**Hand-over after customer visit: flat pneumatic parallel gripper**

The customer builds pick-and-place robots for assembly lines. Under the robot's wrist there is little height, and the grippers they can buy are too tall. They want a flat, double-acting, two-jaw parallel gripper that centres the workpiece. We expect to sell 1,500 a year at a middle price.

**Performance**
- Total opening 40 mm at 0.5 MPa, from jaws touching.
- 141 N per jaw at 0.5 MPa, 20 mm above the jaws, over the whole stroke.
- Workpieces up to 1.4 kg.
- Jaw speed 170 mm/s, 100 cycles a minute, repeating within 0.1 mm.
- Either jaw may be pressed down with 294 N.

**Limits**
- 130 x 70 x 50 mm high, jaws open, without fingers.
- 1 kg.

**Must fit**
- Machine plate: two M6 screws from below, 66 mm apart, or M5 screws from above on the same centres; two 5 mm locating pins, 99 mm apart.
- Brackets: four M6 from above on 68 x 52 mm, or two M6 in each side, 84 mm apart and 25 mm above the base.
- Fingers: four M4 on 20 x 24 mm (along x across) and one 3 mm pin, 10 mm outward of the jaw's centre.
- Two M5 air fittings, both at one end.
- Round 4 mm magnetic switches, sunk in the sides.

**Conditions**
Clean, dry hall, 5 to 50 °C. Filtered air, 0.1 to 0.7 MPa, from the customer's valve and throttles. The machine is guarded, and the grip need not hold when air fails. Fingers, fittings and switches are the customer's.

**Our means**
A mid-sized pneumatics maker: machining, grinding, gear cutting, presswork, sheet metal, moulding and heat treatment, with outside foundries, forges, extruders, printers and platers.

---

## What the grip does to a flat gripper

The grip force acts 20 mm above the jaws, but the drive has to sit low. With the jaw tops at 41 mm and the drive point about 20 mm above the base, the two forces are 41 mm apart:

- 141 N x 0.041 m = 5.8 N m tips each jaw at 0.5 MPa.
- 197 N x 0.041 m = 8.1 N m at 0.7 MPa.

This couple, more than the 294 N downward load, sizes the guide. For the payload, two fingers at a friction of 0.2 hold 2 x 0.2 x 141 = 56 N against a weight of 14 N.

## Getting 141 N a jaw under 50 mm

A 20 mm piston gives 314 mm² x 0.5 MPa = 157 N. Allowing 10% for friction leaves 141 N.

| Option | Result |
|---|---|
| Upright piston and 45° wedge | 20 stroke + 10 piston + 16 guide + 5 walls = 51 mm before the wedge itself. Too tall. |
| One lying cylinder for both jaws | Needs 628 mm², a 28.3 mm bore. 3 + 28.3 + 2 + 16 = 49 mm, and the link between the jaws carries half the force at every grip. |
| **Two lying 20 mm cylinders, side by side** | 41 mm high. Each jaw has its own piston, and the link carries only their difference. |

The bores lie 33 mm apart and 13 mm above the base.

## Taking the force out of the bore

A piston rod through each end face would add 20 mm of stroke twice: 114 + 40 = 154 mm, over the limit. So each bore holds a rack with a piston at either end. The middle of the bore is then free of pressure and can be open. A 28.6 mm slot in the channel floor lets a tongue from the jaw reach a notch in the rack.

The tongue hangs from a bar, the joint, beside the rail. It sits 29.2 mm inward of the jaw's centre, so the rack works about the middle of the bore while its jaw works to one side. The 73 mm bar also keeps the slot covered lengthwise, by 1.6 mm at full opening.

## Keeping the jaws centred

A lever between the racks would swing 31° each way (10 mm at a 16.5 mm arm) and need sliding ends. A pinion keeps a constant ratio: module 0.8, 22 teeth, turning 20 / 8.8 rad = 130°.

If one finger alone is blocked, the pinion passes on a whole piston's 220 N at 0.7 MPa:

- Tooth bending: 220 / (9 x 0.8 x 0.33) = 93 MPa.
- Both racks then push the pinion the same way, so its 4 mm needle takes 440 N. It is pressed into the body below and steadied by a cap above.

## A guide that does not jam

A plain slide 36 mm long would take the 5.8 N m as about 240 N at each end. At a friction of 0.15 that costs 2 x 240 x 0.15 = 72 N, half the drive. The jaws therefore run on balls.

Recirculating balls would need return ways in legs only 7.5 mm thick. With 20.4 mm of travel a row rolls just 10.2 mm, so it can stay in the jaw: 25 mm of holder + 10.2 mm of rolling fit into 36 mm.

Each jaw has two rows of seven 3 mm balls. An end ball takes 5,800 x 10.5 / 686 = 89 N vertically, or 126 N through a 45° contact. The tongue's sideways offset and uneven sharing add to this. I estimate 215 N and 2.6 GPa at the worst ball, still to be tested.

## Ends of travel

Grip force must last until the jaws touch, so no rubber may stop the closing stroke. The jaws meet at flat steel end plates, with the closing dampers still 0.4 mm off their caps.

Opening ends on urethane dampers. If they touched 0.25 mm before full stroke, they would take up the jaw's force there, so they touch 0.4 mm past it. That covers 0.05 mm each for body, cap, rack, piston and jaw with joint, 0.1 mm for the damper and 0.04 mm of play at the tongue, 0.39 mm in all. The end plates' strip tolerance is not in it, and has to come off the dampers' thickness before release.

The racks run on by what the dampers yield, at most the 0.6 mm by which these stand proud of the pistons. Even then the wear rings stay 0.3 mm from the slots and the piston seals 0.16 mm from the cones at the bores' ends. This takes a tongue only 5 mm wide: one of 7 mm needs a slot 1 mm longer at each end, and the rings would run 0.7 mm into it. With one finger blocked at 0.7 MPa the narrow tongue bends at 440 x 5 / 16.4 = 134 MPa, against a yield of about 345 MPa for 420 left soft. Its root is drawn sharp and still needs a radius.

## Air to four chambers from one end

Each port feeds the near end of its own bore and the far end of the other. Two 3 mm galleries run the body's length. At the port end a keyseat joins each bore to its gallery; at the far end a slanted riser and a cross drilling reach the opposite bore. Pressed balls shut the drillings. There are no cables inside. One ring magnet on each rack works the customer's switches.

## Materials and processes at 1,500 a year

| Piece | Material | Process, and what it asks |
|---|---|---|
| Body | aluminium 6063-T6 | Own extrusion, machined, honed, hard anodised. Grooves, channel and galleries run full length; drilled, a gallery would be 38 diameters deep |
| Rail, jaws | stainless 420 | Milled, hardened to 55 HRC. Raceways run right through for the grinding wheel |
| Stopper plates | stainless 304 | Blanked from 1.2 mm strip |
| Ball holders | PA6 | Moulded; pockets draw both ways |
| Joints | stainless 420 | Milled; only the tongue hardened and ground |
| Racks | stainless 420 | Turned, milled, teeth cut; teeth and notch surface-hardened |
| Pinion | steel C45 | Turned, hobbed, hardened |
| Pistons, caps | aluminium 6061-T6 | Turned, anodised |

Bought: balls, needle, pins, screws, circlips, lip seals, O-rings, wear rings, dampers, magnets and the label.

## Assembly and service

1. Press plug balls, needle and dowels into the body.
2. Slide in the racks, set them symmetrically, then drop in the pinion and its cap.
3. Push the dressed pistons in from their own ends, so no seal crosses a slot. Tighten each rack's two screws against each other, so the teeth bear no torque.
4. Fit caps, circlips and set screws.
5. Build rail, jaws, joints and balls as a separate unit. Lower it so that the tongues enter the racks.
6. Close the jaws to uncover the two rail bolts.

The jaw unit lifts off by those two bolts. The M5 mounting screws are reached through holes in jaws and rail, with the jaws 1.1 mm short of full opening.

## Check against the brief

| Target | Verdict |
|---|---|
| 141 N a jaw | To be tested: 157 N less an assumed 10%. The dampers take none of it within the stroke, as they touch 0.4 mm past its end |
| 40 mm opening at 0.5 MPa | Met: dampers touch at 40 + 2 x 0.4 = 40.8 mm, and with all tolerances against them at 40 + 2 x (0.4 - 0.39) = 40.02 mm, end plates not counted; what these add, the dampers yield |
| 1.4 kg | Met at 0.5 MPa and friction 0.2: 56 N against 14 N. Missed at 0.1 MPa, where the hold falls to 11 N at best. Robot acceleration uses part of the margin. The bare weight needs 0.5 x 14 / 56 = 0.125 MPa if friction falls with the pressure, but (14 / 0.4 + 16) / 314 = 0.16 MPa if it stays at 157 - 141 = 16 N. Before release the customer has to choose: a higher least pressure for heavy workpieces, worked out with his robot's acceleration, or fingers that reach under them. The model has neither |
| 170 mm/s, 100 cycles | To be tested: 40 / 170 = 0.24 s of the 0.6 s available |
| Within 0.1 mm | Missed at worst: the tongue has 0.04 mm of play, which the grip takes up, but 0.08 mm of backlash a mesh and 0.04 mm at the needle let the centre stray by 0.08 + 0.04 = 0.12 mm. Pinion teeth cut 0.04 mm thicker would leave 0.08 mm, to be tested |
| 294 N down | To be tested: pressed at the jaw's centre, with the rows 5 mm off, the worst ball takes 21 + 22 = 43 N, half of what the grip gives. Both together load it more |
| 130 x 70 x 50 mm | Met: 117.6 x 62.1 x 41 mm; open, the end plates overhang the body by 1.8 mm each |
| 1 kg | Met: 850 g |
| Mounting, fingers, fittings | Met on the given patterns: base M6 and M5 at 66 mm, pins at 99; top M6 on 68 x 52, side M6 at 84, 25 mm up; M4 on 20 x 24, pin 10 mm outward; both M5 ports at one end |
| Switches | Grooves fit, 4.2 mm for 4 mm; switching to be tested |
| 5 to 50 °C, 0.1 to 0.7 MPa | To be tested |
| Middle price | Not costed; the ground raceways are the main risk |

Weak spots still open:

- The guide has no cover, which suits only a clean hall.
- 420 at 55 HRC is softer than a bearing-grade stainless, so raceway life needs a test.
- Hot dampers at 0.7 MPa may yield by all of their 0.6 mm. The pistons then end on the caps, aluminium on aluminium. A test at 50 °C has to show whether the dampers need a harder grade.
- Empty closing is steel on steel. Without throttles I expect about 0.4 m/s, so throttles are required.
- A finger blocked alone takes both pistons' force, about twice the normal grip at the same pressure, and tips its jaw about twice as hard: 440 N x 0.041 m = 18 N m at 0.7 MPa. The worst ball then sees about 2.6 x (440 / 141)^(1/3) = 3.8 GPa, and the 4.2 GPa of ISO 76 is for harder raceways. These need a harder stainless than 420, and a test at that load.

design.py (build123d, millimetres) builds the pieces and their assembly, and ends with product, the parts list, where each made piece names the folder of its shop programs. Its other words: bodies: what moves as one, the first standing still; joins: how the copies of a body hold; joints: a tree, each at 0 in the pose drawn; flexible: thin and springy; stops: copies that meet at the end of a range; couples: gears, screws, belts and cables; order: each copy with the way it comes from, and how far; show: about six seconds of the product at work; stands: false if it is held, hung or bolted down; mounted: what a wall, door or bench holds; planet: wheels on a carrier; part_of: the larger machine; carries: the load of its use; yearly: how many are made in a year; spec: the ratings, loads, sizes and flows of such a product; drives: what moves each axis; tools: tool points with their payload.

FILE: design.py
"""Low-profile pneumatic parallel gripper: two 20 mm bores, 40 mm stroke, racks and pinion, ball guide."""
from itertools import pairwise
from math import acos, cos, degrees, pi, radians, sin, sqrt, tan
from typing import NamedTuple

from build123d import *


class Tapped(NamedTuple):
    """A blind thread."""
    d: float
    pitch: float
    depth: float
    mouth: float

    @property
    def drill(self):
        return round(self.d - self.pitch, 2)

    @property
    def drilled(self):
        return self.depth + 2 * self.pitch


class Reamed(NamedTuple):
    """A blind seat for a pin or ball."""
    d: float
    drill: float
    depth: float
    mouth: float

    @property
    def drilled(self):
        return self.depth + 0.55


class Cap(NamedTuple):
    """Where a bore cap's flange and its O-ring land end, from its outer face."""
    flange: float
    land: float


# ---- Body
HEIGHT, STROKE = 41, 20  # overall; travel of each jaw
BODY_L, BODY_W, BODY_H, BODY_R, LIP_R = 114, 62, 30, 1, 0.4
END_X, SIDE_Y = BODY_L / 2, BODY_W / 2
CHANNEL_W, CHANNEL_R, FLOOR_Z = 33, 0.6, 25
SWITCH_D, SWITCH_MOUTH, SWITCH_Y, SWITCH_Z = 4.2, 3.4, 28.5, 6  # groove for a 4 mm round cylinder switch
BORE_D, BORE_Y, BORE_Z = 20, 16.5, 13
HONED_D = BORE_D + 0.05  # the hard coat closes it to 20.025, the middle of 20 H9
SEAT_D, SEAT_CHAMFER = 21, 0.4  # as wide as a cap's O-ring, which passes circlip groove and set screw hole unsqueezed
GLAND_D, GLAND_X = 20.5, 42  # the O-rings' bore; as wide as a piston seal's free lip, and all air ways open into it
LEAD_ANGLE = 15  # both steps of the bore are cones, as in ISO 3601-2
CAP_X = 54.3  # outer face of the four caps
CLIP_GROOVE_D, CLIP_GROOVE_W = 22, 1.1  # for DIN 472, 21 x 1
CLIP_GROOVE_X = CAP_X - 0.1  # its inner wall; air and dampers hold cap and circlip against the outer one
MOUNT_TAP = Tapped(6, 1, 6, 6.6)
TOP_TAPS, SIDE_TAP_X, SIDE_TAP_Z = (68, 52), 42, 25
BASE_TAP, BASE_TAP_X = Tapped(6, 1, 15, 6.6), 33
THROUGH_D, ACCESS_D, THROUGH_SEAT_Z = 5.2, 10, 20  # for ISO 4762 M5 from above
LOCATE_D, LOCATE_DEPTH, LOCATE_X, LOCATE_SLOT = 5, 4, 49.5, 6  # 5 H9 hole and slot in the base
SET_TAP, SET_X = Tapped(2.5, 0.45, 6, 2.9), 52.3
SLOT_L, SLOT_W, SLOT_X = 28.6, 5, 0.5  # way of the joint's tongue, longer at the open end; the wear rings stop short of it
SLOT_Y = (CHANNEL_W - SLOT_W) / 2
POCKET_D, POCKET_Z = 20, 8  # for the pinion
NEEDLE_SEAT = Reamed(3.97, 3.8, 5, 4.6)  # 0.03 tight, twice what reamer and sorted needle scatter
DOWEL_SEAT, DOWEL_X = Reamed(3.97, 3.8, 6, 4.6), 21
LABEL_L, LABEL_H, LABEL_T, LABEL_R, LABEL_Z = 35, 10, 0.1, 1, 17.2
BREAK = 0.3  # lead-ins and broken edges

# ---- Air ways
GALLERY_D, GALLERY_Y, GALLERY_Z = 3, 6, 3.5
GALLERY_SEAT, GALLERY_BALL, GALLERY_BALL_IN = Reamed(3.42, GALLERY_D, 4.5, 4.1), 3.5, 3.5  # balls
CROSS_X = {-1: -47.3, 1: -43.6}  # feeds of the front and the rear blind chamber
CROSS_D, CROSS_DEPTH = 3, 28.2  # square from the side, across the bore and into the middle wall
CROSS_SEAT = Reamed(3.1, 2.8, 5, 3.3)
CROSS_BALL, CROSS_BALL_IN = 3.175, 1.7  # a 1/8 inch ball
RISER_D, RISER_TILT, RISER_DEPTH = 2.5, 45, 17.5  # from the base, through the far gallery, up to the cross way's end
RISER_SEAT, RISER_BALL_IN = CROSS_SEAT._replace(depth=4.4), 2.7
LINK_D, LINK_W, LINK_X, LINK_THROW = 12, 2, 42.5, 7.9  # a keyseat from each port's chamber into its near gallery

# ---- Caps
CAP_PLAY, NOSE_D, NOSE_X = 0.07, 18, 43.5
CAP_D, LAND_D, CAP_L = SEAT_D - CAP_PLAY, GLAND_D - CAP_PLAY, CAP_X - NOSE_X
PORT_CAP, BLIND_CAP = Cap(3.5, 8), Cap(1, 5.5)
CAP_GROOVE_D, CAP_GROOVE_W, CAP_RIM, CAP_EDGE = 18, 2, 1, 0.1
CAP_RING = (17.5, 1.5)  # O-ring bore and cord: stretched 3% and squeezed 16%
BOSS_D, BOSS_H = 8.5, 2.2
PORT_TAP = Tapped(5, 0.8, 5.5, 5.6)  # M5 x 0.8 air port
ORIFICE_D = 1.5  # chokes the exhaust: with no outside throttle a jaw reaches 0.4 m/s, or 17 mJ
AIR_SLOT_W, AIR_SLOT_DEPTH = 2.5, 1.5  # lets the air past the damper
LOCK_D, LOCK_Y = 2.8, 9  # the set screw's seat holds the cap against a fitting's torque
SET_L = 4
PULL_TAP = Tapped(3, 0.5, 4.5, 3.4)  # a screw draws the blind cap out by it
CLIP_T, CLIP_BACK, CLIP_OFFSET, CLIP_GAP = 1, 2.4, 0.5, 30  # thickness, widest section, eccentricity, half the gap's angle
LUG_D, LUG_HOLE, LUG_R, CLIP_TURN = 3.8, 2, 8.7, 15  # the lugs stand 4.9 apart and close by 3.8 to pass the mouth

# ---- Guide; heights count from the balls' centres
RACE_Z, RACE_Y = 33, 8
BALL_D, BALLS, BALL_PITCH = 3, 7, 3.5  # a row
RACE_R, CONTACT = 0.52 * BALL_D, 45  # gothic arch: each ball bears on four flanks at this angle
RACE_MOUTH, ROLLING_D = BALL_D + 2 * BREAK, BALL_D * cos(radians(CONTACT))
PRELOAD = 0.001  # across a ball, set by sorting the balls: 4 N a contact, so that a row slips under 11 N
HOLDER_L, HOLDER_H, HOLDER_T, HOLDER_POCKET = 25, 5, 0.6, 3.1  # rolls half the stroke between the stopper plates
SPACER_H, SPACER_T, SPACER_R = 2, 1.5, 0.3  # cups between the balls; a lip and the wall across from it stand 2.9 apart
CUP_DRAFT, SHUT_OFF = 1, 5  # of a cup's open side, and of the plane where a pocket's two cups meet
RAIL_L, RAIL_W, RAIL_H, RAIL_CHAMFER, CORNER_R = 113.5, 15, 11, 0.8, 0.6
RAIL_FOOT = FLOOR_Z - RACE_Z
RAIL_TOP = RAIL_FOOT + RAIL_H
BOLT_X, BOLT_HOLE, BOLT_CBORE, BOLT_SINK, BOLT_R = 51, 5.5, 9.5, 5.6, 0.5  # for ISO 4762 M5
BOLT_TAP, BOLT_L = Tapped(5, 0.8, 10, 5.6), 14
DOWEL_HOLE, DOWEL = Reamed(4.06, 3.8, 4.5, 4.6), (4, 10)
JAW_L, JAW_W, JAW_H, JAW_CHAMFER = 36, 32, 10.7, 0.4
JAW_TOP = HEIGHT - RACE_Z
JAW_FOOT = JAW_TOP - JAW_H
STRADDLE_W, STRADDLE_TOP, STRADDLE_R = 17, 3.5, 1  # the channel over the rail
RECESS_W, RECESS_DEPTH = 15.4, 0.4
MARK_W, MARK_DEPTH, MARK_Z = 0.8, 0.25, 0.2  # datum groove along each side
FINGER_TAP, FINGER_TAPS = Tapped(4, 0.7, 4, 4.4), (20, 24)
FINGER_PIN, FINGER_PIN_X = Reamed(3, 2.8, 2.6, 3.5), 10  # 3 H9, 3 deep from the lands
ACCESS_X = -5.5
PLATE_T, PLATE_W, PLATE_H, PLATE_R = 1.2, 31.2, 9.8, 0.6
PLATE_TOP = JAW_TOP - RECESS_DEPTH
WINDOW_W, NIB_D = 16, 2.2
PLATE_SCREWS = [(-12, 1), (0, 5.6), (12, 1)]
PLATE_TAP, PLATE_HOLE = Tapped(1.6, 0.35, 3.5, 1.8), 1.7
MICRO_HEAD, MICRO_RIM, MICRO_L, MICRO_CROSS, MICRO_SLIT = 2.4, 0.15, 4, 1.6, 0.35  # JCIS 10-70 No. 0 screw
MICRO_SUNK = 0.15  # so that the plates meet, not the heads
PLATE_SINK = MICRO_HEAD + 2 * (MICRO_RIM + MICRO_SUNK)
JAW_X = JAW_L / 2 + PLATE_T + STROKE / 2  # drawn at mid-stroke

# ---- Joint: the bar from a jaw to its rack; heights count from the jaw's foot
JOINT_L, JOINT_W, JOINT_H, JOINT_Y, JOINT_RELIEF = 73, 8, 5, 12, 0.4  # underside
NOTCH_W, NOTCH_Z, NOTCH_R, TONGUE_PLAY = 5, 5, 0.5, 0.04  # the rack's notch, its floor above the bore's axis
TONGUE_W, TONGUE_T, TONGUE_H = NOTCH_W - TONGUE_PLAY, 4, 6.8
JOINT_TAP, JOINT_SCREW_X, JOINT_SCREW_L = Tapped(3, 0.5, 5, 3.4), 4, 6
JOINT_HOLE, JOINT_CBORE, JOINT_SINK = 3.4, 6, 3.2
PIN, PIN_X, PIN_SEAT_D, PIN_PROUD = (3, 6), 10, 2.97, 2.2
PIN_HOLE = Reamed(3.03, 2.8, 2.5, 3.6)

# ---- Racks and pinion
MODULE, TEETH, PRESSURE, BACKLASH = 0.8, 22, 20, 0.04
PITCH_R, TOOTH_PITCH = MODULE * TEETH / 2, pi * MODULE
PINION_FACE, PINION_L, PINION_FOOT, PINION_BORE, PINION_PLAY = 9, 13.8, 0.4, 4.04, 0.1
HUB_D, HUB_R = 8, 1
NEEDLE = (4, 21.8)
COVER_T, COVER_PLAY, COVER_BORE = 3, 0.05, 4.03  # the pinion's cap, which stays just under the rail
RACK_D, RACK_END, RACK_GAPS = 19, 21, 13
RACK_ENDS = (-RACK_END, RACK_END)  # from the notch: the closing end, the opening end
RACK_LINE = BORE_Y - PITCH_R
SPIGOT_D, SPIGOT_IN, SPIGOT_PLAY = 11.8, 1.5, 0.04
RACK_TAP = Tapped(4, 0.7, 8.5, 4.4)

# ---- Piston; lengths count from its pressure face
PISTON_D, PISTON_HEAD, PISTON_L = 19.6, 9.2, 13
SEAL_AT, SEAL_GROOVE_W, SEAL_GROOVE_D = 2.2, 2.5, 14
SEAL_W, SEAL_LIP, SEAL_FLARE, SEAL_HEEL = 2.2, 0.8, 0.25, 1
WEAR_AT, WEAR_GROOVE_W, WEAR_GROOVE_D = 5.3, 2.1, 17.94  # leaves the ring 0.07 of play after both coats
WEAR_WALL, WEAR_W, WEAR_GAP = 1, 2, 1
WEAR_D = WEAR_GROOVE_D + 2 * WEAR_WALL
DAMPER_D, DAMPER_BORE, DAMPER_T, DAMPER_IN = 12, 8, 3, 2.4
DAMPER_SEAT, DAMPER_UNDERCUT = 11.4, 1.5  # the washer is pressed past this lip and swells into the undercut
# At either end of the stroke a damper still stands this far off its cap, for the tolerances and the tongue's play
CUSHION = round(NOSE_X - RACK_END - PISTON_L + SPIGOT_IN - DAMPER_T + DAMPER_IN - STROKE / 2, 2)
PISTON_HOLE, PISTON_CBORE, PISTON_SINK, PISTON_SCREW_L = 4.3, 7.5, 4.2, 16
SCREW_RING, SCREW_RING_D, SCREW_RING_DEPTH = (5, 1.5), 7.9, 1.2  # O-ring and its recess
MAGNET_D, MAGNET_BORE, MAGNET_T = 14, 12, 2  # clings to the rack's end, clear of the screw's clamp; trips a 2.8 mT switch once

CAP_SCREWS = {3: (5.5, 2.5), 4: (7, 3), 5: (8.5, 4)}  # ISO 4762: head and key
SET_KEY = 1.3
SIDES = (-1, 1)
UP = (Align.CENTER, Align.CENTER, Align.MIN)
DOWN = (Align.CENTER, Align.CENTER, Align.MAX)


def point_length(d):
    """Length of a 118 degree drill point."""
    return d / 2 / tan(radians(59))


def facing(at, normal):
    """A place on a face, its z along the normal."""
    return Plane(at, z_dir=normal).location


def drilled_hole(d, depth):
    Hole(d / 2, depth)
    with Locations((0, 0, -depth)):
        Cone(0, d / 2, point_length(d), align=DOWN, mode=Mode.SUBTRACT)


def blind_hole(hole, flat=False):
    """A countersunk thread or reamed seat with the drilling under it."""
    CounterSinkHole(hole.d / 2, hole.mouth / 2, hole.depth, 90)
    if flat:
        Hole(hole.drill / 2, hole.drilled)
    else:
        drilled_hole(hole.drill, hole.drilled)


def lead_in(d):
    Cone(d / 2, d / 2 + BREAK, BREAK, align=DOWN, mode=Mode.SUBTRACT)


def recess(d, depth):
    """A shallow, flat seat."""
    Hole(d / 2, depth)
    lead_in(d)


def half_section(points):
    """The sketch of a round piece, from (radius, z) corners."""
    with BuildSketch(Plane.XZ) as section:
        Polygon(*points, align=None)
    return section.sketch


def lead_length(wide, narrow):
    return (wide - narrow) / 2 / tan(radians(LEAD_ANGLE))


def step_down(wide, narrow, depth, mode):
    """A round of this depth and the seal's lead-in cone under it."""
    Cylinder(wide / 2, depth, align=DOWN, mode=mode)
    with Locations((0, 0, -depth)):
        Cone(narrow / 2, wide / 2, lead_length(wide, narrow), align=DOWN, mode=mode)


def race_section():
    """The room between a rail's and a jaw's raceway: four arcs, each centred beyond the ball's centre from its contact."""
    shift = RACE_R - (BALL_D - PRELOAD) / 2
    across, up = shift * cos(radians(CONTACT)), shift * sin(radians(CONTACT))
    deep, high = sqrt(RACE_R ** 2 - up ** 2) - across, sqrt(RACE_R ** 2 - across ** 2) - up
    with BuildSketch() as section:
        with BuildLine():
            for start, end in pairwise([(deep, 0), (0, -high), (-deep, 0), (0, high), (deep, 0)]):
                RadiusArc(start, end, RACE_R)
        make_face()
    return section.sketch


def raceways(length):
    """Both raceways, right through a rail or a jaw, with a lead-in at each end."""
    for side in SIDES:
        extrude(Plane.YZ * Pos(side * RACE_Y, 0) * race_section(), length, both=True, mode=Mode.SUBTRACT)
    with Locations([facing((e * length / 2, s * RACE_Y, 0), (e, 0, 0)) for e in SIDES for s in SIDES]):
        Cone(0, RACE_MOUTH / 2, RACE_MOUTH / 2, align=DOWN, mode=Mode.SUBTRACT)


def cross_way(side):
    """Mouth and direction of the drilling from one side, across that side's blind chamber."""
    return Vector(CROSS_X[side], side * SIDE_Y, BORE_Z), Vector(0, -side, 0)


def riser_way(side):
    """Mouth and direction of the drilling that joins the other side's gallery to this side's cross way."""
    way = Vector(0, side * sin(radians(RISER_TILT)), cos(radians(RISER_TILT)))
    return Vector(CROSS_X[side], -side * GALLERY_Y, GALLERY_Z) - way * GALLERY_Z / way.Z, way


def link_centre(side):
    """Across and up, the centre of the keyseat between a bore and its near gallery."""
    bore = Vector(side * BORE_Y, BORE_Z)
    return bore + (Vector(side * GALLERY_Y, GALLERY_Z) - bore).normalized() * LINK_THROW


def body_section(bore=HONED_D, floor=FLOOR_Z):
    """The extrusion, across and up; the die leaves stock in the bores and on the channel's floor."""
    with BuildSketch() as section:
        with Locations((0, BODY_H / 2)):
            RectangleRounded(BODY_W, BODY_H, BODY_R)
        with Locations((0, BODY_H)):
            Rectangle(CHANNEL_W, 2 * (BODY_H - floor), mode=Mode.SUBTRACT)
        with Locations([(s * SWITCH_Y, SWITCH_Z) for s in SIDES]):
            Circle(SWITCH_D / 2, mode=Mode.SUBTRACT)
        with Locations([(s * SIDE_Y, SWITCH_Z) for s in SIDES]):
            Rectangle(2 * (SIDE_Y - SWITCH_Y), SWITCH_MOUTH, mode=Mode.SUBTRACT)
        lips = [(s * SIDE_Y, SWITCH_Z + t * SWITCH_MOUTH / 2) for s in SIDES for t in SIDES]
        fillet([section.vertices().sort_by_distance((*lip, 0))[0] for lip in lips], LIP_R)
        fillet([section.vertices().sort_by_distance((s * CHANNEL_W / 2, BODY_H, 0))[0] for s in SIDES], CHANNEL_R)
        with Locations([(s * BORE_Y, BORE_Z) for s in SIDES]):
            Circle(bore / 2, mode=Mode.SUBTRACT)
        with Locations([(s * GALLERY_Y, GALLERY_Z) for s in SIDES]):
            Circle(GALLERY_D / 2, mode=Mode.SUBTRACT)
    return section.sketch


def make_body():
    with BuildPart() as body:
        extrude(Plane.YZ * body_section(), END_X, both=True)
        chamfer([edge for end in body.faces().filter_by(Axis.X) for edge in end.outer_wire().edges()], BREAK)
        # Stepped cap seats with their circlip grooves; plug seats of the galleries
        for end, cap in ((1, PORT_CAP), (-1, BLIND_CAP)):
            with Locations([facing((end * END_X, s * BORE_Y, BORE_Z), (end, 0, 0)) for s in SIDES]):
                step_down(GLAND_D, HONED_D, END_X - GLAND_X, Mode.SUBTRACT)
                CounterSinkHole(SEAT_D / 2, SEAT_D / 2 + SEAT_CHAMFER, END_X - CAP_X, 90)
                with Locations((0, 0, CLIP_GROOVE_X - END_X)):
                    step_down(SEAT_D, GLAND_D, cap.flange, Mode.SUBTRACT)
                    Cylinder(CLIP_GROOVE_D / 2, CLIP_GROOVE_W, align=UP, mode=Mode.SUBTRACT)
            with Locations([facing((end * END_X, s * GALLERY_Y, GALLERY_Z), (end, 0, 0)) for s in SIDES]):
                CounterSinkHole(GALLERY_SEAT.d / 2, GALLERY_SEAT.mouth / 2, GALLERY_SEAT.depth, 90)
        # Channel floor: tongue slots, pinion pocket, rail fixings
        with BuildSketch(Plane.XY.offset(FLOOR_Z)):
            with Locations([(-s * SLOT_X, s * SLOT_Y) for s in SIDES]):
                SlotOverall(SLOT_L, SLOT_W)
        extrude(amount=BORE_Z - FLOOR_Z, mode=Mode.SUBTRACT)
        with Locations((0, 0, FLOOR_Z)):
            CounterBoreHole(POCKET_D / 2, SEAT_D / 2, COVER_T, FLOOR_Z - POCKET_Z)
        with Locations((0, 0, POCKET_Z)):
            blind_hole(NEEDLE_SEAT)
        with Locations([(s * DOWEL_X, 0, FLOOR_Z) for s in SIDES]):
            blind_hole(DOWEL_SEAT)
        with Locations([(s * BOLT_X, 0, FLOOR_Z) for s in SIDES]):
            blind_hole(BOLT_TAP)
        # Mounting: through, base, shoulders and sides
        with Locations([(s * BASE_TAP_X, 0, FLOOR_Z) for s in SIDES]):
            CounterBoreHole(THROUGH_D / 2, ACCESS_D / 2, FLOOR_Z - THROUGH_SEAT_Z)
        with Locations([facing((s * BASE_TAP_X, 0, 0), (0, 0, -1)) for s in SIDES]):
            CounterSinkHole(BASE_TAP.d / 2, BASE_TAP.mouth / 2, BASE_TAP.depth, 90)
        with BuildSketch():
            with Locations((-LOCATE_X, 0)):
                Circle(LOCATE_D / 2)
            with Locations((LOCATE_X, 0)):
                SlotOverall(LOCATE_SLOT, LOCATE_D)
        extrude(amount=LOCATE_DEPTH, mode=Mode.SUBTRACT)
        chamfer(body.edges(Select.LAST).group_by(Axis.Z)[0], BREAK)
        with Locations((0, 0, BODY_H)), GridLocations(*TOP_TAPS, 2, 2):
            blind_hole(MOUNT_TAP)
        with Locations([facing((e * SIDE_TAP_X, s * SIDE_Y, SIDE_TAP_Z), (0, s, 0)) for e in SIDES for s in SIDES]):
            blind_hole(MOUNT_TAP)
        with Locations([facing((SET_X, s * SIDE_Y, BORE_Z), (0, s, 0)) for s in SIDES]):
            CounterSinkHole(SET_TAP.d / 2, SET_TAP.mouth / 2, SET_TAP.depth, 90)
        # Air ways: each port feeds the near end of its own bore and the far end of the other
        for side in SIDES:
            mouth, way = cross_way(side)
            with Locations(facing(mouth, -way)):
                drilled_hole(CROSS_D, CROSS_DEPTH)
                CounterSinkHole(CROSS_SEAT.d / 2, CROSS_SEAT.mouth / 2, CROSS_SEAT.depth, 90)
            mouth, way = riser_way(side)
            with Locations(facing(mouth, -way)):
                drilled_hole(RISER_D, RISER_DEPTH)
                Hole(RISER_SEAT.d / 2, RISER_SEAT.depth)
        with BuildSketch(Plane.YZ.offset(LINK_X)):
            with Locations([link_centre(s) for s in SIDES]):
                Circle(LINK_D / 2)
        extrude(amount=LINK_W, mode=Mode.SUBTRACT)
    return body.part


def make_rail():
    with BuildPart() as rail:
        with Locations((0, 0, RAIL_FOOT)):
            Box(RAIL_L, RAIL_W, RAIL_H, align=UP)
        fillet(rail.edges().filter_by(Axis.Z), CORNER_R)
        chamfer(rail.edges().group_by(Axis.Z)[-1], BREAK)
        with BuildSketch(Plane.YZ) as section:
            with Locations((0, RAIL_FOOT + RAIL_H / 2)):
                Rectangle(RAIL_W, RAIL_H)
            chamfer(section.vertices(), RAIL_CHAMFER)
        extrude(amount=RAIL_L, both=True, mode=Mode.INTERSECT)
        raceways(RAIL_L)
        with Locations([(s * BOLT_X, 0, RAIL_TOP) for s in SIDES]):
            CounterBoreHole(BOLT_HOLE / 2, BOLT_CBORE / 2, BOLT_SINK)
        fillet(rail.edges(Select.LAST).filter_by(GeomType.CIRCLE).group_by(SortBy.RADIUS)[-1].group_by(Axis.Z)[0], BOLT_R)
        with Locations([(s * BOLT_X, 0, RAIL_TOP) for s in SIDES]):
            lead_in(BOLT_CBORE)
        with Locations([(s * BASE_TAP_X, 0, RAIL_TOP) for s in SIDES]):
            recess(ACCESS_D, RAIL_H)  # passes the through bolts
        with Locations([facing((s * DOWEL_X, 0, RAIL_FOOT), (0, 0, -1)) for s in SIDES]):
            blind_hole(DOWEL_HOLE)
    return rail.part


def make_jaw():
    """+X is the outer end; the joint goes under the -Y leg."""
    with BuildPart() as jaw:
        with Locations((0, 0, JAW_FOOT)):
            Box(JAW_L, JAW_W, JAW_H, align=UP)
        fillet(jaw.edges().filter_by(Axis.Z), CORNER_R)
        chamfer(jaw.faces().filter_by(Axis.Z).edges(), JAW_CHAMFER)
        with BuildSketch(Plane.YZ):
            with Locations((0, JAW_TOP - RECESS_DEPTH / 2)):
                Trapezoid(RECESS_W + 2 * RECESS_DEPTH, RECESS_DEPTH, 45, rotation=180)
            with Locations((0, JAW_FOOT)):
                RectangleRounded(STRADDLE_W, 2 * (STRADDLE_TOP - JAW_FOOT), STRADDLE_R)
            with Locations([(s * JAW_W / 2, MARK_Z) for s in SIDES]):
                Rectangle(2 * MARK_DEPTH, MARK_W)
        extrude(amount=JAW_L, both=True, mode=Mode.SUBTRACT)
        raceways(JAW_L)
        # Finger mounting and the way to the through bolts
        with Locations((0, 0, JAW_TOP)), GridLocations(*FINGER_TAPS, 2, 2):
            blind_hole(FINGER_TAP)
        with Locations((FINGER_PIN_X, 0, PLATE_TOP)):
            blind_hole(FINGER_PIN, flat=True)
        with Locations((ACCESS_X, 0, PLATE_TOP)):
            CounterSinkHole(ACCESS_D / 2, ACCESS_D / 2 + BREAK, JAW_H, 90)
        # Fixings of the joint and the stopper plates
        with Locations([facing((s * JOINT_SCREW_X, -JOINT_Y, JAW_FOOT), (0, 0, -1)) for s in SIDES]):
            blind_hole(JOINT_TAP)
        with Locations([facing((s * PIN_X, -JOINT_Y, JAW_FOOT), (0, 0, -1)) for s in SIDES]):
            blind_hole(PIN_HOLE, flat=True)
        with Locations([facing((e * JAW_L / 2, y, z), (e, 0, 0)) for e in SIDES for y, z in PLATE_SCREWS]):
            blind_hole(PLATE_TAP)
    return jaw.part


def plate_outline():
    """The stopper's blank: a bridge over the rail, with a nib in each raceway that keeps the balls in."""
    with BuildSketch() as blank:
        with Locations((0, PLATE_TOP - PLATE_H / 2)):
            Rectangle(PLATE_W, PLATE_H)
        with Locations((0, STRADDLE_TOP - PLATE_H / 2)):
            Rectangle(WINDOW_W, PLATE_H, mode=Mode.SUBTRACT)
        fillet(blank.vertices(), PLATE_R)
        with Locations([(s * RACE_Y, 0) for s in SIDES]):
            Circle(NIB_D / 2)
        roots = [(s * WINDOW_W / 2, t * NIB_D / 2, 0) for s in SIDES for t in SIDES]
        fillet([blank.vertices().sort_by_distance(root)[0] for root in roots], LIP_R)
    return blank.sketch


def make_stopper_plate():
    with BuildPart() as plate:
        extrude(plate_outline(), PLATE_T)
        with Locations([(y, z, PLATE_T) for y, z in PLATE_SCREWS]):
            CounterSinkHole(PLATE_HOLE / 2, PLATE_SINK / 2, counter_sink_angle=90)
    return plate.part


def holder_blank():
    """A strip for the gap between rail and jaw, with a rib that lies in the raceways."""
    with BuildPart() as blank:
        with BuildSketch():
            RectangleRounded(HOLDER_L, HOLDER_H, PLATE_R)
        extrude(amount=HOLDER_T / 2, both=True)
        Box(HOLDER_L, SPACER_H, SPACER_T)
        roots = blank.edges().filter_by(Axis.X).sort_by_distance((0, 0, 0))[:4]
        fillet(roots, SPACER_R)
    return blank.part


def half_pocket():
    """A cup with its lip above the ball's centre, and open below, so that it draws straight off the mould."""
    r = HOLDER_POCKET / 2
    with BuildPart() as cup:
        with BuildSketch(Plane.XZ):
            with BuildLine():
                CenterArc((0, 0), r, 0, 90)
                Polyline((0, r), (0, -r), (r + r * tan(radians(CUP_DRAFT)), -r), (r, 0))
            make_face()
        revolve(axis=Axis.Z)
        split(bisect_by=Plane.YZ.rotated((0, -SHUT_OFF, 0)), keep=Keep.BOTTOM)
    return cup.part


def make_ball_holder():
    """The balls snap into its pockets, each of which has one lip on either face.

    A stopper's nib pushes a row that has crept back into step through spacers and balls, in line."""
    cup = half_pocket()
    with BuildPart() as holder:
        add(holder_blank())
        for turn in (0, 180):
            with GridLocations(BALL_PITCH, 0, BALLS, 1):
                add(cup, rotation=(0, turn, 0), mode=Mode.SUBTRACT)
    return holder.part


def make_joint():
    """The origin lies on the pad, under the middle of the jaw. The tail lies over the body's slot and passes under the other jaw."""
    with BuildPart() as joint:
        with Locations(((JAW_L - JOINT_L) / 2, 0, 0)):
            Box(JOINT_L, JOINT_W, JOINT_H, align=DOWN)
        chamfer(joint.edges().filter_by(Axis.X).group_by(Axis.Z)[-1], BREAK)
        with Locations((-(JAW_L + JOINT_L) / 2, 0, 0)):
            Box(JOINT_L, JOINT_W, JOINT_RELIEF, align=DOWN, mode=Mode.SUBTRACT)
        with Locations((-JAW_X, (TONGUE_T - JOINT_W) / 2, -JOINT_H)):
            Box(TONGUE_W, TONGUE_T, TONGUE_H, align=DOWN)
        chamfer(joint.edges().group_by(Axis.Z)[0], BREAK)
        with Locations([facing((s * JOINT_SCREW_X, 0, -JOINT_H), (0, 0, -1)) for s in SIDES]):
            CounterBoreHole(JOINT_HOLE / 2, JOINT_CBORE / 2, JOINT_SINK)
        with Locations([(s * PIN_X, 0, 0) for s in SIDES]):
            CounterSinkHole(PIN_SEAT_D / 2, PIN_HOLE.mouth / 2, counter_sink_angle=90)
    return joint.part


def make_rack():
    """Along X, the notch at the origin and on top, the teeth toward +Y."""
    tip, root = RACK_LINE + MODULE, RACK_LINE - 1.25 * MODULE
    wide, narrow = (TOOTH_PITCH / 4 + BACKLASH / 2 + (y - RACK_LINE) * tan(radians(PRESSURE)) for y in (tip, root))
    with BuildPart() as rack:
        with BuildSketch(Plane.YZ.offset(RACK_ENDS[0])):
            Circle(RACK_D / 2)
        extrude(amount=RACK_ENDS[1] - RACK_ENDS[0])
        chamfer(rack.edges().filter_by(GeomType.CIRCLE), BREAK)
        with BuildSketch():
            with Locations((0, tip + RACK_D / 2)):
                Rectangle(BODY_L, RACK_D)
            with GridLocations(TOOTH_PITCH, 0, RACK_GAPS, 1):
                Polygon((-narrow, root), (narrow, root), (wide, tip), (-wide, tip), align=None)
        extrude(amount=RACK_D, both=True, mode=Mode.SUBTRACT)
        with BuildSketch(Plane.XZ):
            with Locations((0, NOTCH_Z + RACK_D / 2)):
                RectangleRounded(NOTCH_W, RACK_D, NOTCH_R)
        extrude(amount=RACK_D, both=True, mode=Mode.SUBTRACT)
        with Locations([facing((x, 0, 0), (s, 0, 0)) for s, x in zip(SIDES, RACK_ENDS)]):
            recess(SPIGOT_D, SPIGOT_IN)
            with Locations((0, 0, -SPIGOT_IN)):
                blind_hole(RACK_TAP)
    return rack.part


def flank_point(r, side):
    """The involute at radius r, on one side of the tooth that lies on +X."""
    pressure = radians(PRESSURE)
    roll = acos(min(1, PITCH_R * cos(pressure) / r))
    angle = (TOOTH_PITCH / 2 - BACKLASH) / (2 * PITCH_R) + tan(pressure) - pressure - tan(roll) + roll
    return r * cos(angle), side * r * sin(angle)


def make_pinion():
    root, base, tip = PITCH_R - 1.25 * MODULE, PITCH_R * cos(radians(PRESSURE)), PITCH_R + MODULE
    with BuildSketch() as tooth:
        with BuildLine():
            flanks = [Spline([flank_point(base + (tip - base) * k / 4, s) for k in range(5)]) for s in SIDES]
            ThreePointArc(flanks[0] @ 1, (tip, 0), flanks[1] @ 1)
            Polyline(flanks[0] @ 0, flank_point(root - MODULE, -1), flank_point(root - MODULE, 1), flanks[1] @ 0)
        make_face()
    with BuildPart() as pinion:
        Cylinder(HUB_D / 2, PINION_L, align=UP)
        chamfer(pinion.edges().sort_by(Axis.Z)[-1], BREAK)
        with BuildSketch(Plane.XY.offset(PINION_FOOT)):
            Circle(root)
            with PolarLocations(0, TEETH):
                add(tooth.sketch)
        extrude(amount=PINION_FACE)
        fillet(pinion.edges().filter_by(GeomType.CIRCLE).sort_by_distance((HUB_D / 2, 0, PINION_FOOT + PINION_FACE))[0], HUB_R)
        with Locations((0, 0, PINION_L), facing((0, 0, 0), (0, 0, -1))):
            CounterSinkHole(PINION_BORE / 2, PINION_BORE / 2 + BREAK, counter_sink_angle=90)
    return pinion.part


def groove(at, width, d):
    """A groove round a piece on the Z axis, from z = at upward, down to diameter d."""
    revolve(half_section([(d / 2, at), (SEAT_D, at), (SEAT_D, at + width), (d / 2, at + width)]), Axis.Z, mode=Mode.SUBTRACT)


def make_piston():
    """The pressure face at z = 0, the spigot up."""
    with BuildPart() as piston:
        Cylinder(PISTON_D / 2, PISTON_HEAD, align=UP)
        chamfer(piston.edges().filter_by(GeomType.CIRCLE), BREAK)
        Cylinder((SPIGOT_D - SPIGOT_PLAY) / 2, PISTON_L, align=UP)
        chamfer(piston.edges().sort_by(Axis.Z)[-1], BREAK)
        groove(SEAL_AT, SEAL_GROOVE_W, SEAL_GROOVE_D)
        groove(WEAR_AT, WEAR_GROOVE_W, WEAR_GROOVE_D)
        with Locations(facing((0, 0, 0), (0, 0, -1))):
            CounterBoreHole(PISTON_HOLE / 2, PISTON_CBORE / 2, PISTON_SINK)
            recess(DAMPER_SEAT, DAMPER_IN)
        with Locations((0, 0, DAMPER_IN)):
            Cylinder(DAMPER_D / 2, DAMPER_UNDERCUT, align=DOWN, mode=Mode.SUBTRACT)
        with Locations((0, 0, PISTON_L)):
            Hole(SCREW_RING_D / 2, SCREW_RING_DEPTH)
    return piston.part


def cap_blank(flange, land):
    """What the bore caps share: the outer face at z = 0, the flange that stops in the seat's cone, the land with its O-ring groove, the nose."""
    with BuildPart() as cap:
        step_down(CAP_D, LAND_D, flange, Mode.ADD)
        Cylinder(LAND_D / 2, land, align=DOWN)
        chamfer(cap.faces().filter_by(Axis.Z).edges(), CAP_EDGE)
        Cylinder(NOSE_D / 2, CAP_L, align=DOWN)
        chamfer(cap.edges().sort_by(Axis.Z)[0], BREAK)
        groove(CAP_RIM - land, CAP_GROOVE_W, CAP_GROOVE_D)
    return cap.part


def make_blind_cap():
    with BuildPart() as cap:
        add(cap_blank(*BLIND_CAP))
        blind_hole(PULL_TAP)
    return cap.part


def make_port_cap():
    with BuildPart() as cap:
        add(cap_blank(*PORT_CAP))
        Cylinder(BOSS_D / 2, BOSS_H, align=UP)
        chamfer(cap.edges().sort_by(Axis.Z)[-1], BREAK)
        with Locations((0, 0, BOSS_H)):
            blind_hole(PORT_TAP)
            Hole(ORIFICE_D / 2)
        with Locations((0, 0, -CAP_L)):
            Box(CAP_D, AIR_SLOT_W, AIR_SLOT_DEPTH, align=UP, mode=Mode.SUBTRACT)
        with Locations(facing((0, CAP_D / 2, SET_X - CAP_X), (0, 1, 0))):
            Hole(LOCK_D / 2, CAP_D / 2 - LOCK_Y)
    return cap.part


def make_pinion_cap():
    with BuildPart() as cap:
        Cylinder(CAP_D / 2, COVER_T - COVER_PLAY, align=UP)
        Hole(COVER_BORE / 2)
        chamfer(cap.edges().filter_by(GeomType.CIRCLE), BREAK)
    return cap.part


# ---- Bought parts
def make_cap_screw(d, length):
    head, key = CAP_SCREWS[d]
    with BuildPart() as screw:
        Cylinder(head / 2, d, align=UP)
        chamfer(screw.edges().sort_by(Axis.Z)[-1], d / 10)
        Cylinder(d / 2, length, align=DOWN)
        chamfer(screw.edges().sort_by(Axis.Z)[0], 0.12 * d)
        with BuildSketch(Plane.XY.offset(d)):
            RegularPolygon(key / 2, 6, major_radius=False)
        extrude(amount=-0.55 * d, mode=Mode.SUBTRACT)
    return screw.part


def make_set_screw():
    with BuildPart() as screw:
        Cylinder(SET_TAP.d / 2, SET_L, align=DOWN)
        chamfer(screw.edges().sort_by(Axis.Z)[0], BREAK)
        with BuildSketch():
            RegularPolygon(SET_KEY / 2, 6, major_radius=False)
        extrude(amount=-0.9 * SET_KEY, mode=Mode.SUBTRACT)
    return screw.part


def make_plate_screw():
    head, shank = MICRO_HEAD / 2, PLATE_TAP.d / 2
    with BuildPart() as screw:
        revolve(half_section([(0, 0), (0, -MICRO_L), (shank, -MICRO_L), (shank, shank - head - MICRO_RIM), (head, -MICRO_RIM), (head, 0)]), Axis.Z)
        chamfer(screw.edges().filter_by(GeomType.CIRCLE).sort_by(Axis.Z)[0], MICRO_RIM)
        with BuildSketch(Plane.XZ, Plane.YZ):
            with Locations((0, -MICRO_CROSS / 4)):
                Trapezoid(MICRO_CROSS, MICRO_CROSS / 2, 60, rotation=180)
        extrude(amount=MICRO_SLIT / 2, both=True, mode=Mode.SUBTRACT)
    return screw.part


def make_pin(d, length):
    with BuildPart() as pin:
        Cylinder(d / 2, length, align=UP)
        chamfer(pin.edges().filter_by(GeomType.CIRCLE), d / 10)
    return pin.part


def make_ball(d):
    with BuildPart() as ball:
        Sphere(d / 2)
    return ball.part


def make_o_ring(bore, cord):
    with BuildPart() as ring:
        Torus((bore + cord) / 2, cord / 2)
    return ring.part


def make_ring(d, bore, height):
    with BuildPart() as ring:
        Cylinder(d / 2, height, align=UP)
        Hole(bore / 2)
    return ring.part


def make_wear_ring():
    with BuildPart() as ring:
        add(make_ring(WEAR_D, WEAR_GROOVE_D, WEAR_W))
        with Locations((0, -WEAR_D / 2, 0)):
            Box(WEAR_GAP, WEAR_D / 2, WEAR_W, align=UP, mode=Mode.SUBTRACT)
    return ring.part


def make_piston_seal():
    """A U-cup, drawn free: its lips, at z = 0, press on the bore and on the groove's floor."""
    inner, outer = SEAL_GROOVE_D / 2, BORE_D / 2
    with BuildPart() as seal:
        revolve(half_section([(inner - SEAL_FLARE, 0), (inner - SEAL_FLARE + SEAL_LIP, 0), ((inner + outer) / 2, SEAL_W - SEAL_HEEL),
                              (outer + SEAL_FLARE - SEAL_LIP, 0), (outer + SEAL_FLARE, 0), (PISTON_D / 2, SEAL_W), (inner, SEAL_W)]), Axis.Z)
    return seal.part


def make_circlip():
    """The gap lies toward -Y."""
    with BuildPart() as clip:
        with BuildSketch():
            Circle(CLIP_GROOVE_D / 2)
            with Locations((0, -CLIP_OFFSET)):
                Circle(CLIP_GROOVE_D / 2 - CLIP_BACK + CLIP_OFFSET, mode=Mode.SUBTRACT)
            Polygon((0, 0), *[(s * SEAT_D * tan(radians(CLIP_GAP)), -SEAT_D) for s in SIDES], align=None, mode=Mode.SUBTRACT)
            with PolarLocations(LUG_R, 2, -90 - CLIP_GAP, 2 * CLIP_GAP, endpoint=True):
                Circle(LUG_D / 2)
                Circle(LUG_HOLE / 2, mode=Mode.SUBTRACT)
        extrude(amount=CLIP_T)
    return clip.part


def make_label():
    with BuildPart() as label:
        with BuildSketch():
            RectangleRounded(LABEL_L, LABEL_H, LABEL_R)
        extrude(amount=LABEL_T)
    return label.part


# ---- Places. The second jaw, with its joint, rack and pistons, is the first turned half round.
def along_x(x, y, z, way):
    """A place whose z points along +X or -X, and whose y stays."""
    return Location((x, y, z), (0, 90 * way, 0))

HALVES = [Rot(0, 0, 0), Rot(0, 0, 180)]
JAWS = [half * Pos(JAW_X, 0, RACE_Z) for half in HALVES]
PLATES = [jaw * Rot(0, 0, 90 * end) * Location((0, -JAW_L / 2, 0), (90, 0, 0)) for jaw in JAWS for end in SIDES]
JOINTS = [jaw * Pos(0, -JOINT_Y, JAW_FOOT) for jaw in JAWS]
RACKS = [half * Pos(0, -BORE_Y, BORE_Z) for half in HALVES]
PISTONS = [rack * along_x(x + s * (PISTON_L - SPIGOT_IN), 0, 0, -s) for rack in RACKS for s, x in zip(SIDES, RACK_ENDS)]
PORTS = [along_x(CAP_X, s * BORE_Y, BORE_Z, 1) for s in SIDES]
BLINDS = [along_x(-CAP_X, s * BORE_Y, BORE_Z, -1) for s in SIDES]
CAP_RINGS = [place * Pos(0, 0, CAP_RIM + CAP_GROOVE_W / 2 - cap.land) for places, cap in ((PORTS, PORT_CAP), (BLINDS, BLIND_CAP)) for place in places]
ROW = [(k - (BALLS - 1) / 2) * BALL_PITCH for k in range(BALLS)]

if __name__ == "__main__":
    jaw, plate, joint, rack, piston = make_jaw(), make_stopper_plate(), make_joint(), make_rack(), make_piston()
    port_cap, blind_cap, circlip, set_screw = make_port_cap(), make_blind_cap(), make_circlip(), make_set_screw()
    seal, wear_ring, cap_ring, screw_ring = make_piston_seal(), make_wear_ring(), make_o_ring(*CAP_RING), make_o_ring(*SCREW_RING)
    damper, magnet = make_ring(DAMPER_D, DAMPER_BORE, DAMPER_T), make_ring(MAGNET_D, MAGNET_BORE, MAGNET_T)
    ball, gallery_ball, cross_ball = make_ball(BALL_D), make_ball(GALLERY_BALL), make_ball(CROSS_BALL)
    bolt, piston_screw = make_cap_screw(BOLT_TAP.d, BOLT_L), make_cap_screw(RACK_TAP.d, PISTON_SCREW_L)
    joint_screw, plate_screw = make_cap_screw(JOINT_TAP.d, JOINT_SCREW_L), make_plate_screw()
    dowel, pin, holder = make_pin(*DOWEL), make_pin(*PIN), make_ball_holder()
    assembly = Compound(children=[
        Location((0, 0, 0)) * make_body(),  # Body-1
        Location((0, 0, RACE_Z)) * make_rail(),  # Rail-1
        *[Pos(s * BOLT_X, 0, RACE_Z + RAIL_TOP - BOLT_SINK) * bolt for s in SIDES],  # Rail bolt
        *[Pos(s * DOWEL_X, 0, FLOOR_Z - DOWEL_SEAT.depth) * dowel for s in SIDES],  # Rail dowel
        *[place * jaw for place in JAWS],  # Jaw
        *[place * plate for place in PLATES],  # Stopper plate
        *[place * Pos(y, z, PLATE_T - MICRO_SUNK) * plate_screw for place in PLATES for y, z in PLATE_SCREWS],  # Plate screw
        *[place * Pos(x, s * RACE_Y, 0) * ball for place in JAWS for s in SIDES for x in ROW],  # Guide ball
        *[place * Location((0, s * RACE_Y, 0), (90, 0, 0)) * holder for place in JAWS for s in SIDES],  # Ball holder
        *[place * joint for place in JOINTS],  # Joint
        *[place * Pos(s * PIN_X, 0, PIN_PROUD - PIN[1]) * pin for place in JOINTS for s in SIDES],  # Joint pin
        *[place * facing((s * JOINT_SCREW_X, 0, JOINT_SINK - JOINT_H), (0, 0, -1)) * joint_screw for place in JOINTS for s in SIDES],  # Joint screw
        *[place * rack for place in RACKS],  # Rack
        Location((0, 0, POCKET_Z + PINION_PLAY), (0, 0, 90)) * make_pinion(),  # Pinion-1
        Location((0, 0, POCKET_Z - NEEDLE_SEAT.depth)) * make_pin(*NEEDLE),  # Needle roller-1
        Location((0, 0, FLOOR_Z - COVER_T)) * make_pinion_cap(),  # Pinion cap-1
        *[place * piston for place in PISTONS],  # Piston
        *[place * Pos(0, 0, SEAL_AT + SEAL_GROOVE_W - SEAL_W) * seal for place in PISTONS],  # Piston seal
        *[place * Pos(0, 0, WEAR_AT + (WEAR_GROOVE_W - WEAR_W) / 2) * wear_ring for place in PISTONS],  # Wear ring
        *[place * Pos(0, 0, DAMPER_IN - DAMPER_T) * damper for place in PISTONS],  # Damper
        *[place * Pos(0, 0, PISTON_L - SCREW_RING_DEPTH / 2) * screw_ring for place in PISTONS],  # Piston O-ring
        *[place * facing((0, 0, PISTON_SINK), (0, 0, -1)) * piston_screw for place in PISTONS],  # Piston screw
        *[place * Pos(0, 0, PISTON_L - SPIGOT_IN - MAGNET_T) * magnet for place in PISTONS[::2]],  # Magnet
        *[place * turn * port_cap for place, turn in zip(PORTS, HALVES[::-1])],  # Port cap
        *[place * blind_cap for place in BLINDS],  # Blind cap
        *[place * cap_ring for place in CAP_RINGS],  # Cap O-ring
        *[place * Rot(0, 0, CLIP_TURN) * circlip for place in PORTS + BLINDS],  # Circlip
        *[facing((SET_X, s * (BORE_Y + LOCK_Y + SET_L), BORE_Z), (0, s, 0)) * set_screw for s in SIDES],  # Set screw
        *[Pos(e * (END_X - GALLERY_BALL_IN), s * GALLERY_Y, GALLERY_Z) * gallery_ball for e in SIDES for s in SIDES],  # Gallery plug
        *[Pos(mouth + way * CROSS_BALL_IN) * cross_ball for mouth, way in map(cross_way, SIDES)],  # Side plug
        *[Pos(mouth + way * RISER_BALL_IN) * cross_ball for mouth, way in map(riser_way, SIDES)],  # Side plug
        Location((0, -SIDE_Y, LABEL_Z), (90, 0, 0)) * make_label(),  # Label-1
    ])


def copies(name, each, k=0):
    """The k-th set of so many copies of a piece."""
    return [f"{name}-{k * each + n + 1}" for n in range(each)]


def put(names, way, travel, **more):
    return {"put": [names] if isinstance(names, str) else names, "from": list(way), "travel": travel, **more}


def carriage(k):
    counts = {"Jaw": 1, "Stopper plate": 2, "Plate screw": 6, "Joint": 1, "Joint pin": 2, "Joint screw": 2}
    return [copy for name, each in counts.items() for copy in copies(name, each, k)]


def plunger(k):
    counts = {"Rack": 1, "Piston": 2, "Piston seal": 2, "Wear ring": 2, "Damper": 2, "Piston O-ring": 2, "Piston screw": 2, "Magnet": 1}
    return [copy for name, each in counts.items() for copy in copies(name, each, k)]


def rows(k):
    return copies("Guide ball", 2 * BALLS, k) + copies("Ball holder", 2, k)


def piston_steps(n, end):
    """Piston n is dressed, pushed in from its own end of the bore, and screwed to the rack."""
    # A rack's two screws are tightened against each other with two keys, so that its teeth bear no torque
    out, back = (end, 0, 0), (-end, 0, 0)
    dress = [{"put": [f"Piston-{n}"]}, put(f"Wear ring-{n}", back, 12), put(f"Piston seal-{n}", out, 8),
             put(f"Damper-{n}", out, 6), put(f"Piston O-ring-{n}", back, 5)]
    if n % 2:
        dress.append(put(f"Magnet-{(n + 1) // 2}", back, 8))
    return [{"group": f"piston {n}", "steps": dress}, put(f"@piston {n}", out, 45), put(f"Piston screw-{n}", out, 50)]


def cap_steps(n, cap, end):
    return [{"group": f"cap {n}", "steps": [{"put": [cap]}, put(f"Cap O-ring-{n}", (-end, 0, 0), 10)]},
            put(f"@cap {n}", (end, 0, 0), 20), put(f"Circlip-{n}", (end, 0, 0), 10)]


def row_steps(n, out):
    # The balls are snapped into their holder. The greased row is pushed in through the lead-ins, with 11 N at most, until it lies
    # 5.5 inside the jaw; the stopper plates put right what is off at the first stroke.
    return [{"group": f"row {n}", "steps": [{"put": [f"Ball holder-{n}"]}, put(copies("Guide ball", BALLS, n - 1), (0, 1, 0), 6)]},
            put(f"@row {n}", out, 45)]


def jaw_steps(k, end):
    """A jaw gets its inner plate and its joint, goes on the rail, is filled with balls and closed."""
    out, back = (end, 0, 0), (-end, 0, 0)
    inner, outer = copies("Stopper plate", 2, k)
    return [{"group": f"jaw {k + 1}", "steps": [
                {"put": copies("Jaw", 1, k)}, put(inner, back, 10), put(copies("Plate screw", 3, 2 * k), back, 10),
                {"group": f"joint {k + 1}", "steps": [{"put": copies("Joint", 1, k)}, put(copies("Joint pin", 2, k), ABOVE, 10)]},
                put(f"@joint {k + 1}", BELOW, 15), put(copies("Joint screw", 2, k), BELOW, 15)]},
            put(f"@jaw {k + 1}", out, 90),
            *row_steps(2 * k + 1, out), *row_steps(2 * k + 2, out),
            put(outer, out, 15), put(copies("Plate screw", 3, 2 * k + 1), out, 15)]


ABOVE, BELOW = (0, 0, 1), (0, 0, -1)
HALF = STROKE / 2
OPEN = HALF + CUSHION  # where the opening dampers land
(BALL_S, *ROWS_S), (BALL_O, *ROWS_O) = rows(0), rows(1)
GRIP_N, PEAK_N, GRIP_Z = 141, 197, HEIGHT + 20  # each jaw at 0.5 and at 0.7 MPa: 90% of a 20 mm piston's force
STEEL, ANODISED = "stainless steel", "anodised aluminium"

product = {
    "name": "Low-profile pneumatic parallel gripper, 20 mm bores, 40 mm stroke",
    "yearly": 1500,
    "pieces": {
        "Body": {"folder": "body", "material": "aluminium 6063-T6", "finish": ANODISED},
        "Rail": {"folder": "rail", "material": "stainless steel 420", "finish": STEEL},
        "Jaw": {"folder": "jaw", "material": "stainless steel 420", "finish": STEEL},  # hardened through in vacuum, like the rail
        "Stopper plate": {"folder": "stopper_plate", "material": "stainless steel 304", "finish": STEEL},
        "Ball holder": {"folder": "ball_holder", "material": "PA6", "finish": "black plastic"},
        "Joint": {"folder": "joint", "material": "stainless steel 420", "finish": "blackened steel"},  # hard at the tongue only
        "Rack": {"folder": "rack", "material": "stainless steel 420", "finish": STEEL},
        "Pinion": {"folder": "pinion", "material": "steel C45", "finish": "blackened steel"},
        "Piston": {"folder": "piston", "material": "aluminium 6061-T6", "finish": ANODISED},
        "Port cap": {"folder": "port_cap", "material": "aluminium 6061-T6", "finish": ANODISED},
        "Blind cap": {"folder": "blind_cap", "material": "aluminium 6061-T6", "finish": ANODISED},
        "Pinion cap": {"folder": "pinion_cap", "material": "aluminium 6061-T6", "finish": ANODISED},
        # All screws take threadlocker: rail bolts 5.4 N m, piston screws 2.7, joint screws 1.3, set screws 0.36, plate screws 0.1
        "Rail bolt": {"bought": f"ISO4762 M5x{BOLT_L}", "finish": "nickel"},
        "Piston screw": {"bought": f"ISO4762 M4x{PISTON_SCREW_L}"},
        "Joint screw": {"bought": f"ISO4762 M3x{JOINT_SCREW_L}"},
        "Set screw": {"bought": f"ISO4026 M2.5x{SET_L}", "finish": "nickel"},
        "Plate screw": {"bought": "JCIS 10-70 No. 0 countersunk screw M1.6x4, cross recess", "material": "stainless steel 304", "finish": STEEL,
                        "threads": [{"male": True, "d": PLATE_TAP.d, "pitch": PLATE_TAP.pitch, "from": [0, 0, -PLATE_T / 2], "to": [0, 0, -MICRO_L]}]},
        "Rail dowel": {"bought": "ISO2338 {}x{}".format(*DOWEL)},
        "Joint pin": {"bought": "ISO2338 {}x{}".format(*PIN)},
        "Needle roller": {"bought": "needle roller DIN 5402 {} x {}, G2, sort 0/-2".format(*NEEDLE), "material": "bearing steel 100Cr6", "finish": "steel"},
        "Guide ball": {"bought": f"BALL {BALL_D}"},
        "Gallery plug": {"bought": f"BALL {GALLERY_BALL}"},
        "Side plug": {"bought": f"BALL {CROSS_BALL}"},
        "Circlip": {"bought": "internal circlip DIN 472 21 x 1", "material": "spring steel", "finish": "nickel", "flexible": True},
        "Cap O-ring": {"bought": "ORING {}x{}".format(*CAP_RING), "material": "rubber NBR"},
        "Piston O-ring": {"bought": "ORING {}x{}".format(*SCREW_RING), "material": "rubber NBR"},
        "Piston seal": {"bought": "pneumatic U-cup lip seal 20 x 14 x 2.2, NBR", "material": "rubber NBR", "finish": "black rubber"},
        "Wear ring": {"bought": "split piston guide ring 20 x 18 x 2", "material": "acetal (POM)", "finish": "white plastic", "flexible": True},
        "Damper": {"bought": "urethane rubber washer 12 x 8 x 3, 90 Shore A", "material": "TPU", "finish": "#c8a050 plastic"},
        "Magnet": {"bought": "ring magnet 14 x 12 x 2, NdFeB N35, axial, nickel-plated", "material": "neodymium", "finish": "nickel", "grams": 0.6},
        "Label": {"bought": "self-adhesive polyester label 35 x 10", "material": "PET", "finish": "aluminium"},
    },
    "bodies": {
        "frame": ["Body-1"],
        # A jaw and its rack move as one, but for 0.04 of play at the tongue
        "jaw S": carriage(0) + plunger(0),
        "jaw O": carriage(1) + plunger(1),
        "pinion": ["Pinion-1"],
        "rows S": ROWS_S,
        "rows O": ROWS_O,
        "ball S": [BALL_S],
        "ball O": [BALL_O],
    },
    "joins": [
        # The plug balls are 0.08 tight and seal by the seat that they form in the aluminium
        *[[copy, "Body-1", "press"] for copy in copies("Gallery plug", 4) + copies("Side plug", 4) + copies("Rail dowel", 2) + ["Needle roller-1"]],
        *[[copy, f"Joint-{k + 1}", "press"] for k in range(2) for copy in copies("Joint pin", 2, k)],
        *[[f"Damper-{n}", f"Piston-{n}", "press"] for n in range(1, 5)],
        ["Label-1", "Body-1", "glue"],
    ],
    "joints": [
        {"name": "jaw S", "type": "slide", "on": "frame", "moves": "jaw S", "at": [JAW_X, 0, RACE_Z], "axis": [1, 0, 0], "range": [-HALF, OPEN]},
        {"name": "jaw O", "type": "slide", "on": "frame", "moves": "jaw O", "at": [-JAW_X, 0, RACE_Z], "axis": [-1, 0, 0], "range": [-HALF, OPEN]},
        {"name": "pinion", "type": "hinge", "on": "frame", "moves": "pinion", "at": [0, 0, BORE_Z], "axis": [0, 0, 1]},
        {"name": "rows S", "type": "slide", "on": "frame", "moves": "rows S", "at": [JAW_X, 0, RACE_Z], "axis": [1, 0, 0], "range": [-HALF / 2, OPEN / 2]},
        {"name": "rows O", "type": "slide", "on": "frame", "moves": "rows O", "at": [-JAW_X, 0, RACE_Z], "axis": [-1, 0, 0], "range": [-HALF / 2, OPEN / 2]},
        {"name": "ball S", "type": "hinge", "on": "rows S", "moves": "ball S", "at": [JAW_X + ROW[0], -RACE_Y, RACE_Z], "axis": [0, 0, 1]},
        {"name": "ball O", "type": "hinge", "on": "rows O", "moves": "ball O", "at": [-JAW_X - ROW[0], RACE_Y, RACE_Z], "axis": [0, 0, 1]},
    ],
    "couples": [
        {"follows": "pinion", "drive": "jaw S", "ratio": degrees(1 / PITCH_R), "between": ["Pinion-1", "Rack-1"]},
        {"follows": "jaw O", "drive": "pinion", "ratio": radians(PITCH_R), "between": ["Rack-2", "Pinion-1"]},
        {"follows": "rows S", "drive": "jaw S", "ratio": 0.5, "between": [BALL_S, "Jaw-1"], "friction": True, "planet": True},
        {"follows": "rows O", "drive": "jaw O", "ratio": 0.5, "between": [BALL_O, "Jaw-2"], "friction": True, "planet": True},
        {"follows": "ball S", "drive": "jaw S", "ratio": degrees(1 / ROLLING_D), "between": [BALL_S, "Rail-1"], "friction": True, "planet": True},
        {"follows": "ball O", "drive": "jaw O", "ratio": degrees(1 / ROLLING_D), "between": [BALL_O, "Rail-1"], "friction": True, "planet": True},
    ],
    "stops": [
        # Shut empty, the jaws meet at their plates; opening ends on urethane. The closing dampers catch the racks when the jaw unit is off.
        {"joint": "jaw S", "at": -HALF, "between": ["Stopper plate-1", "Stopper plate-3"]},
        {"joint": "jaw S", "at": OPEN, "between": ["Damper-2", "Port cap-1"]},
    ],
    # Air, 0.1 to 0.7 MPa, from an outside 5/2 valve: port S (front) shuts the jaws, port O (rear) opens them. There are no electrics.
    # Nothing holds the grip without air, and the jaws pinch: valve and guard belong to the machine.
    "drives": [{"joint": "jaw S", "by": ["Body-1", "Piston-2"], "rated": GRIP_N, "peak": PEAK_N, "speed": 170, "brake": False}],
    "tools": [{"on": "Jaw-1", "at": [JAW_X, 0, GRIP_Z], "payload_kg": 1.4}],  # the grip point of the user's fingers
    "order": [
        {"put": ["Body-1"]},
        *[put(copies("Gallery plug", 2, k), (end, 0, 0), 10) for k, end in enumerate(SIDES)],
        *[put(f"Side plug-{k + 1}", -cross_way(side)[1], 8) for k, side in enumerate(SIDES)],
        *[put(f"Side plug-{k + 3}", -riser_way(side)[1], 8) for k, side in enumerate(SIDES)],
        put(["Needle roller-1", *copies("Rail dowel", 2)], ABOVE, 30),
        put("Rack-1", (1, 0, 0), 85), put("Rack-2", (-1, 0, 0), 85),
        put("Pinion-1", ABOVE, 30), put("Pinion cap-1", ABOVE, 15),
        *piston_steps(1, -1), *piston_steps(2, 1), *piston_steps(3, 1), *piston_steps(4, -1),
        *cap_steps(1, "Port cap-1", 1), *cap_steps(2, "Port cap-2", 1), *cap_steps(3, "Blind cap-1", -1), *cap_steps(4, "Blind cap-2", -1),
        put("Set screw-1", (0, -1, 0), 10), put("Set screw-2", (0, 1, 0), 10),
        {"group": "jaw unit", "steps": [{"put": ["Rail-1"]}, *jaw_steps(0, 1), *jaw_steps(1, -1)]},
        put("@jaw unit", ABOVE, 25),
        # The jaws are pushed shut to uncover the rail's counterbores; the pinion turns 65 degrees with them
        put(copies("Rail bolt", 2), ABOVE, 30,
            aside={copy: [way * move, 0, 0] for k, way in enumerate(SIDES)
                   for moved, move in ((carriage(k) + plunger(k), HALF), (rows(k), HALF / 2)) for copy in moved}),
        put("Label-1", (0, -1, 0), 5),
    ],
    "show": [{"move": {"jaw S": HALF}, "seconds": 0.8}, {"move": {"jaw S": -HALF}, "seconds": 1.4}, {"move": {"jaw S": HALF}, "seconds": 1.4},
             {"move": {"jaw S": -HALF}, "seconds": 0.6}, {"move": {"jaw S": HALF}, "seconds": 0.6}, {"move": {"jaw S": 0}, "seconds": 1.2}],
    "carries": [{"on": ["Jaw-1"], "newtons": 294}],
    "stands": False, "mounted": ["Body-1"], "part_of": "pick-and-place robot",
    "spec": {
        "size": [BODY_L, BODY_W, HEIGHT], "grams": 850,
        "mates": [["Port cap-1", "M5"], ["Port cap-2", "M5"], ["Body-1", "M6"], ["Jaw-1", "M4"], ["Jaw-2", "M4"]],
        # Each jaw is pushed by its own piston; the pinion carries only their difference
        "work": [{"drive": "jaw S", "by": "fluid", "out": "jaw S", "travel": STROKE, "newtons": GRIP_N, "rated": round(0.5 * pi * BORE_D ** 2 / 4)}],
        "loads": [{"in": "Body-1", "bar": 7},
                  *[{"on": jaw, "newtons": PEAK_N, "way": [s, 0, 0], "at": [s * JAW_X, 0, GRIP_Z]} for jaw, s in (("Jaw-1", 1), ("Jaw-2", -1))]],
        "flows": [{"of": "air", "bar": 7, "in": [CAP_X, s * BORE_Y, BORE_Z], "out": [1 - NOSE_X, -s * BORE_Y, BORE_Z], "bore": 1.5} for s in SIDES],
    },
}
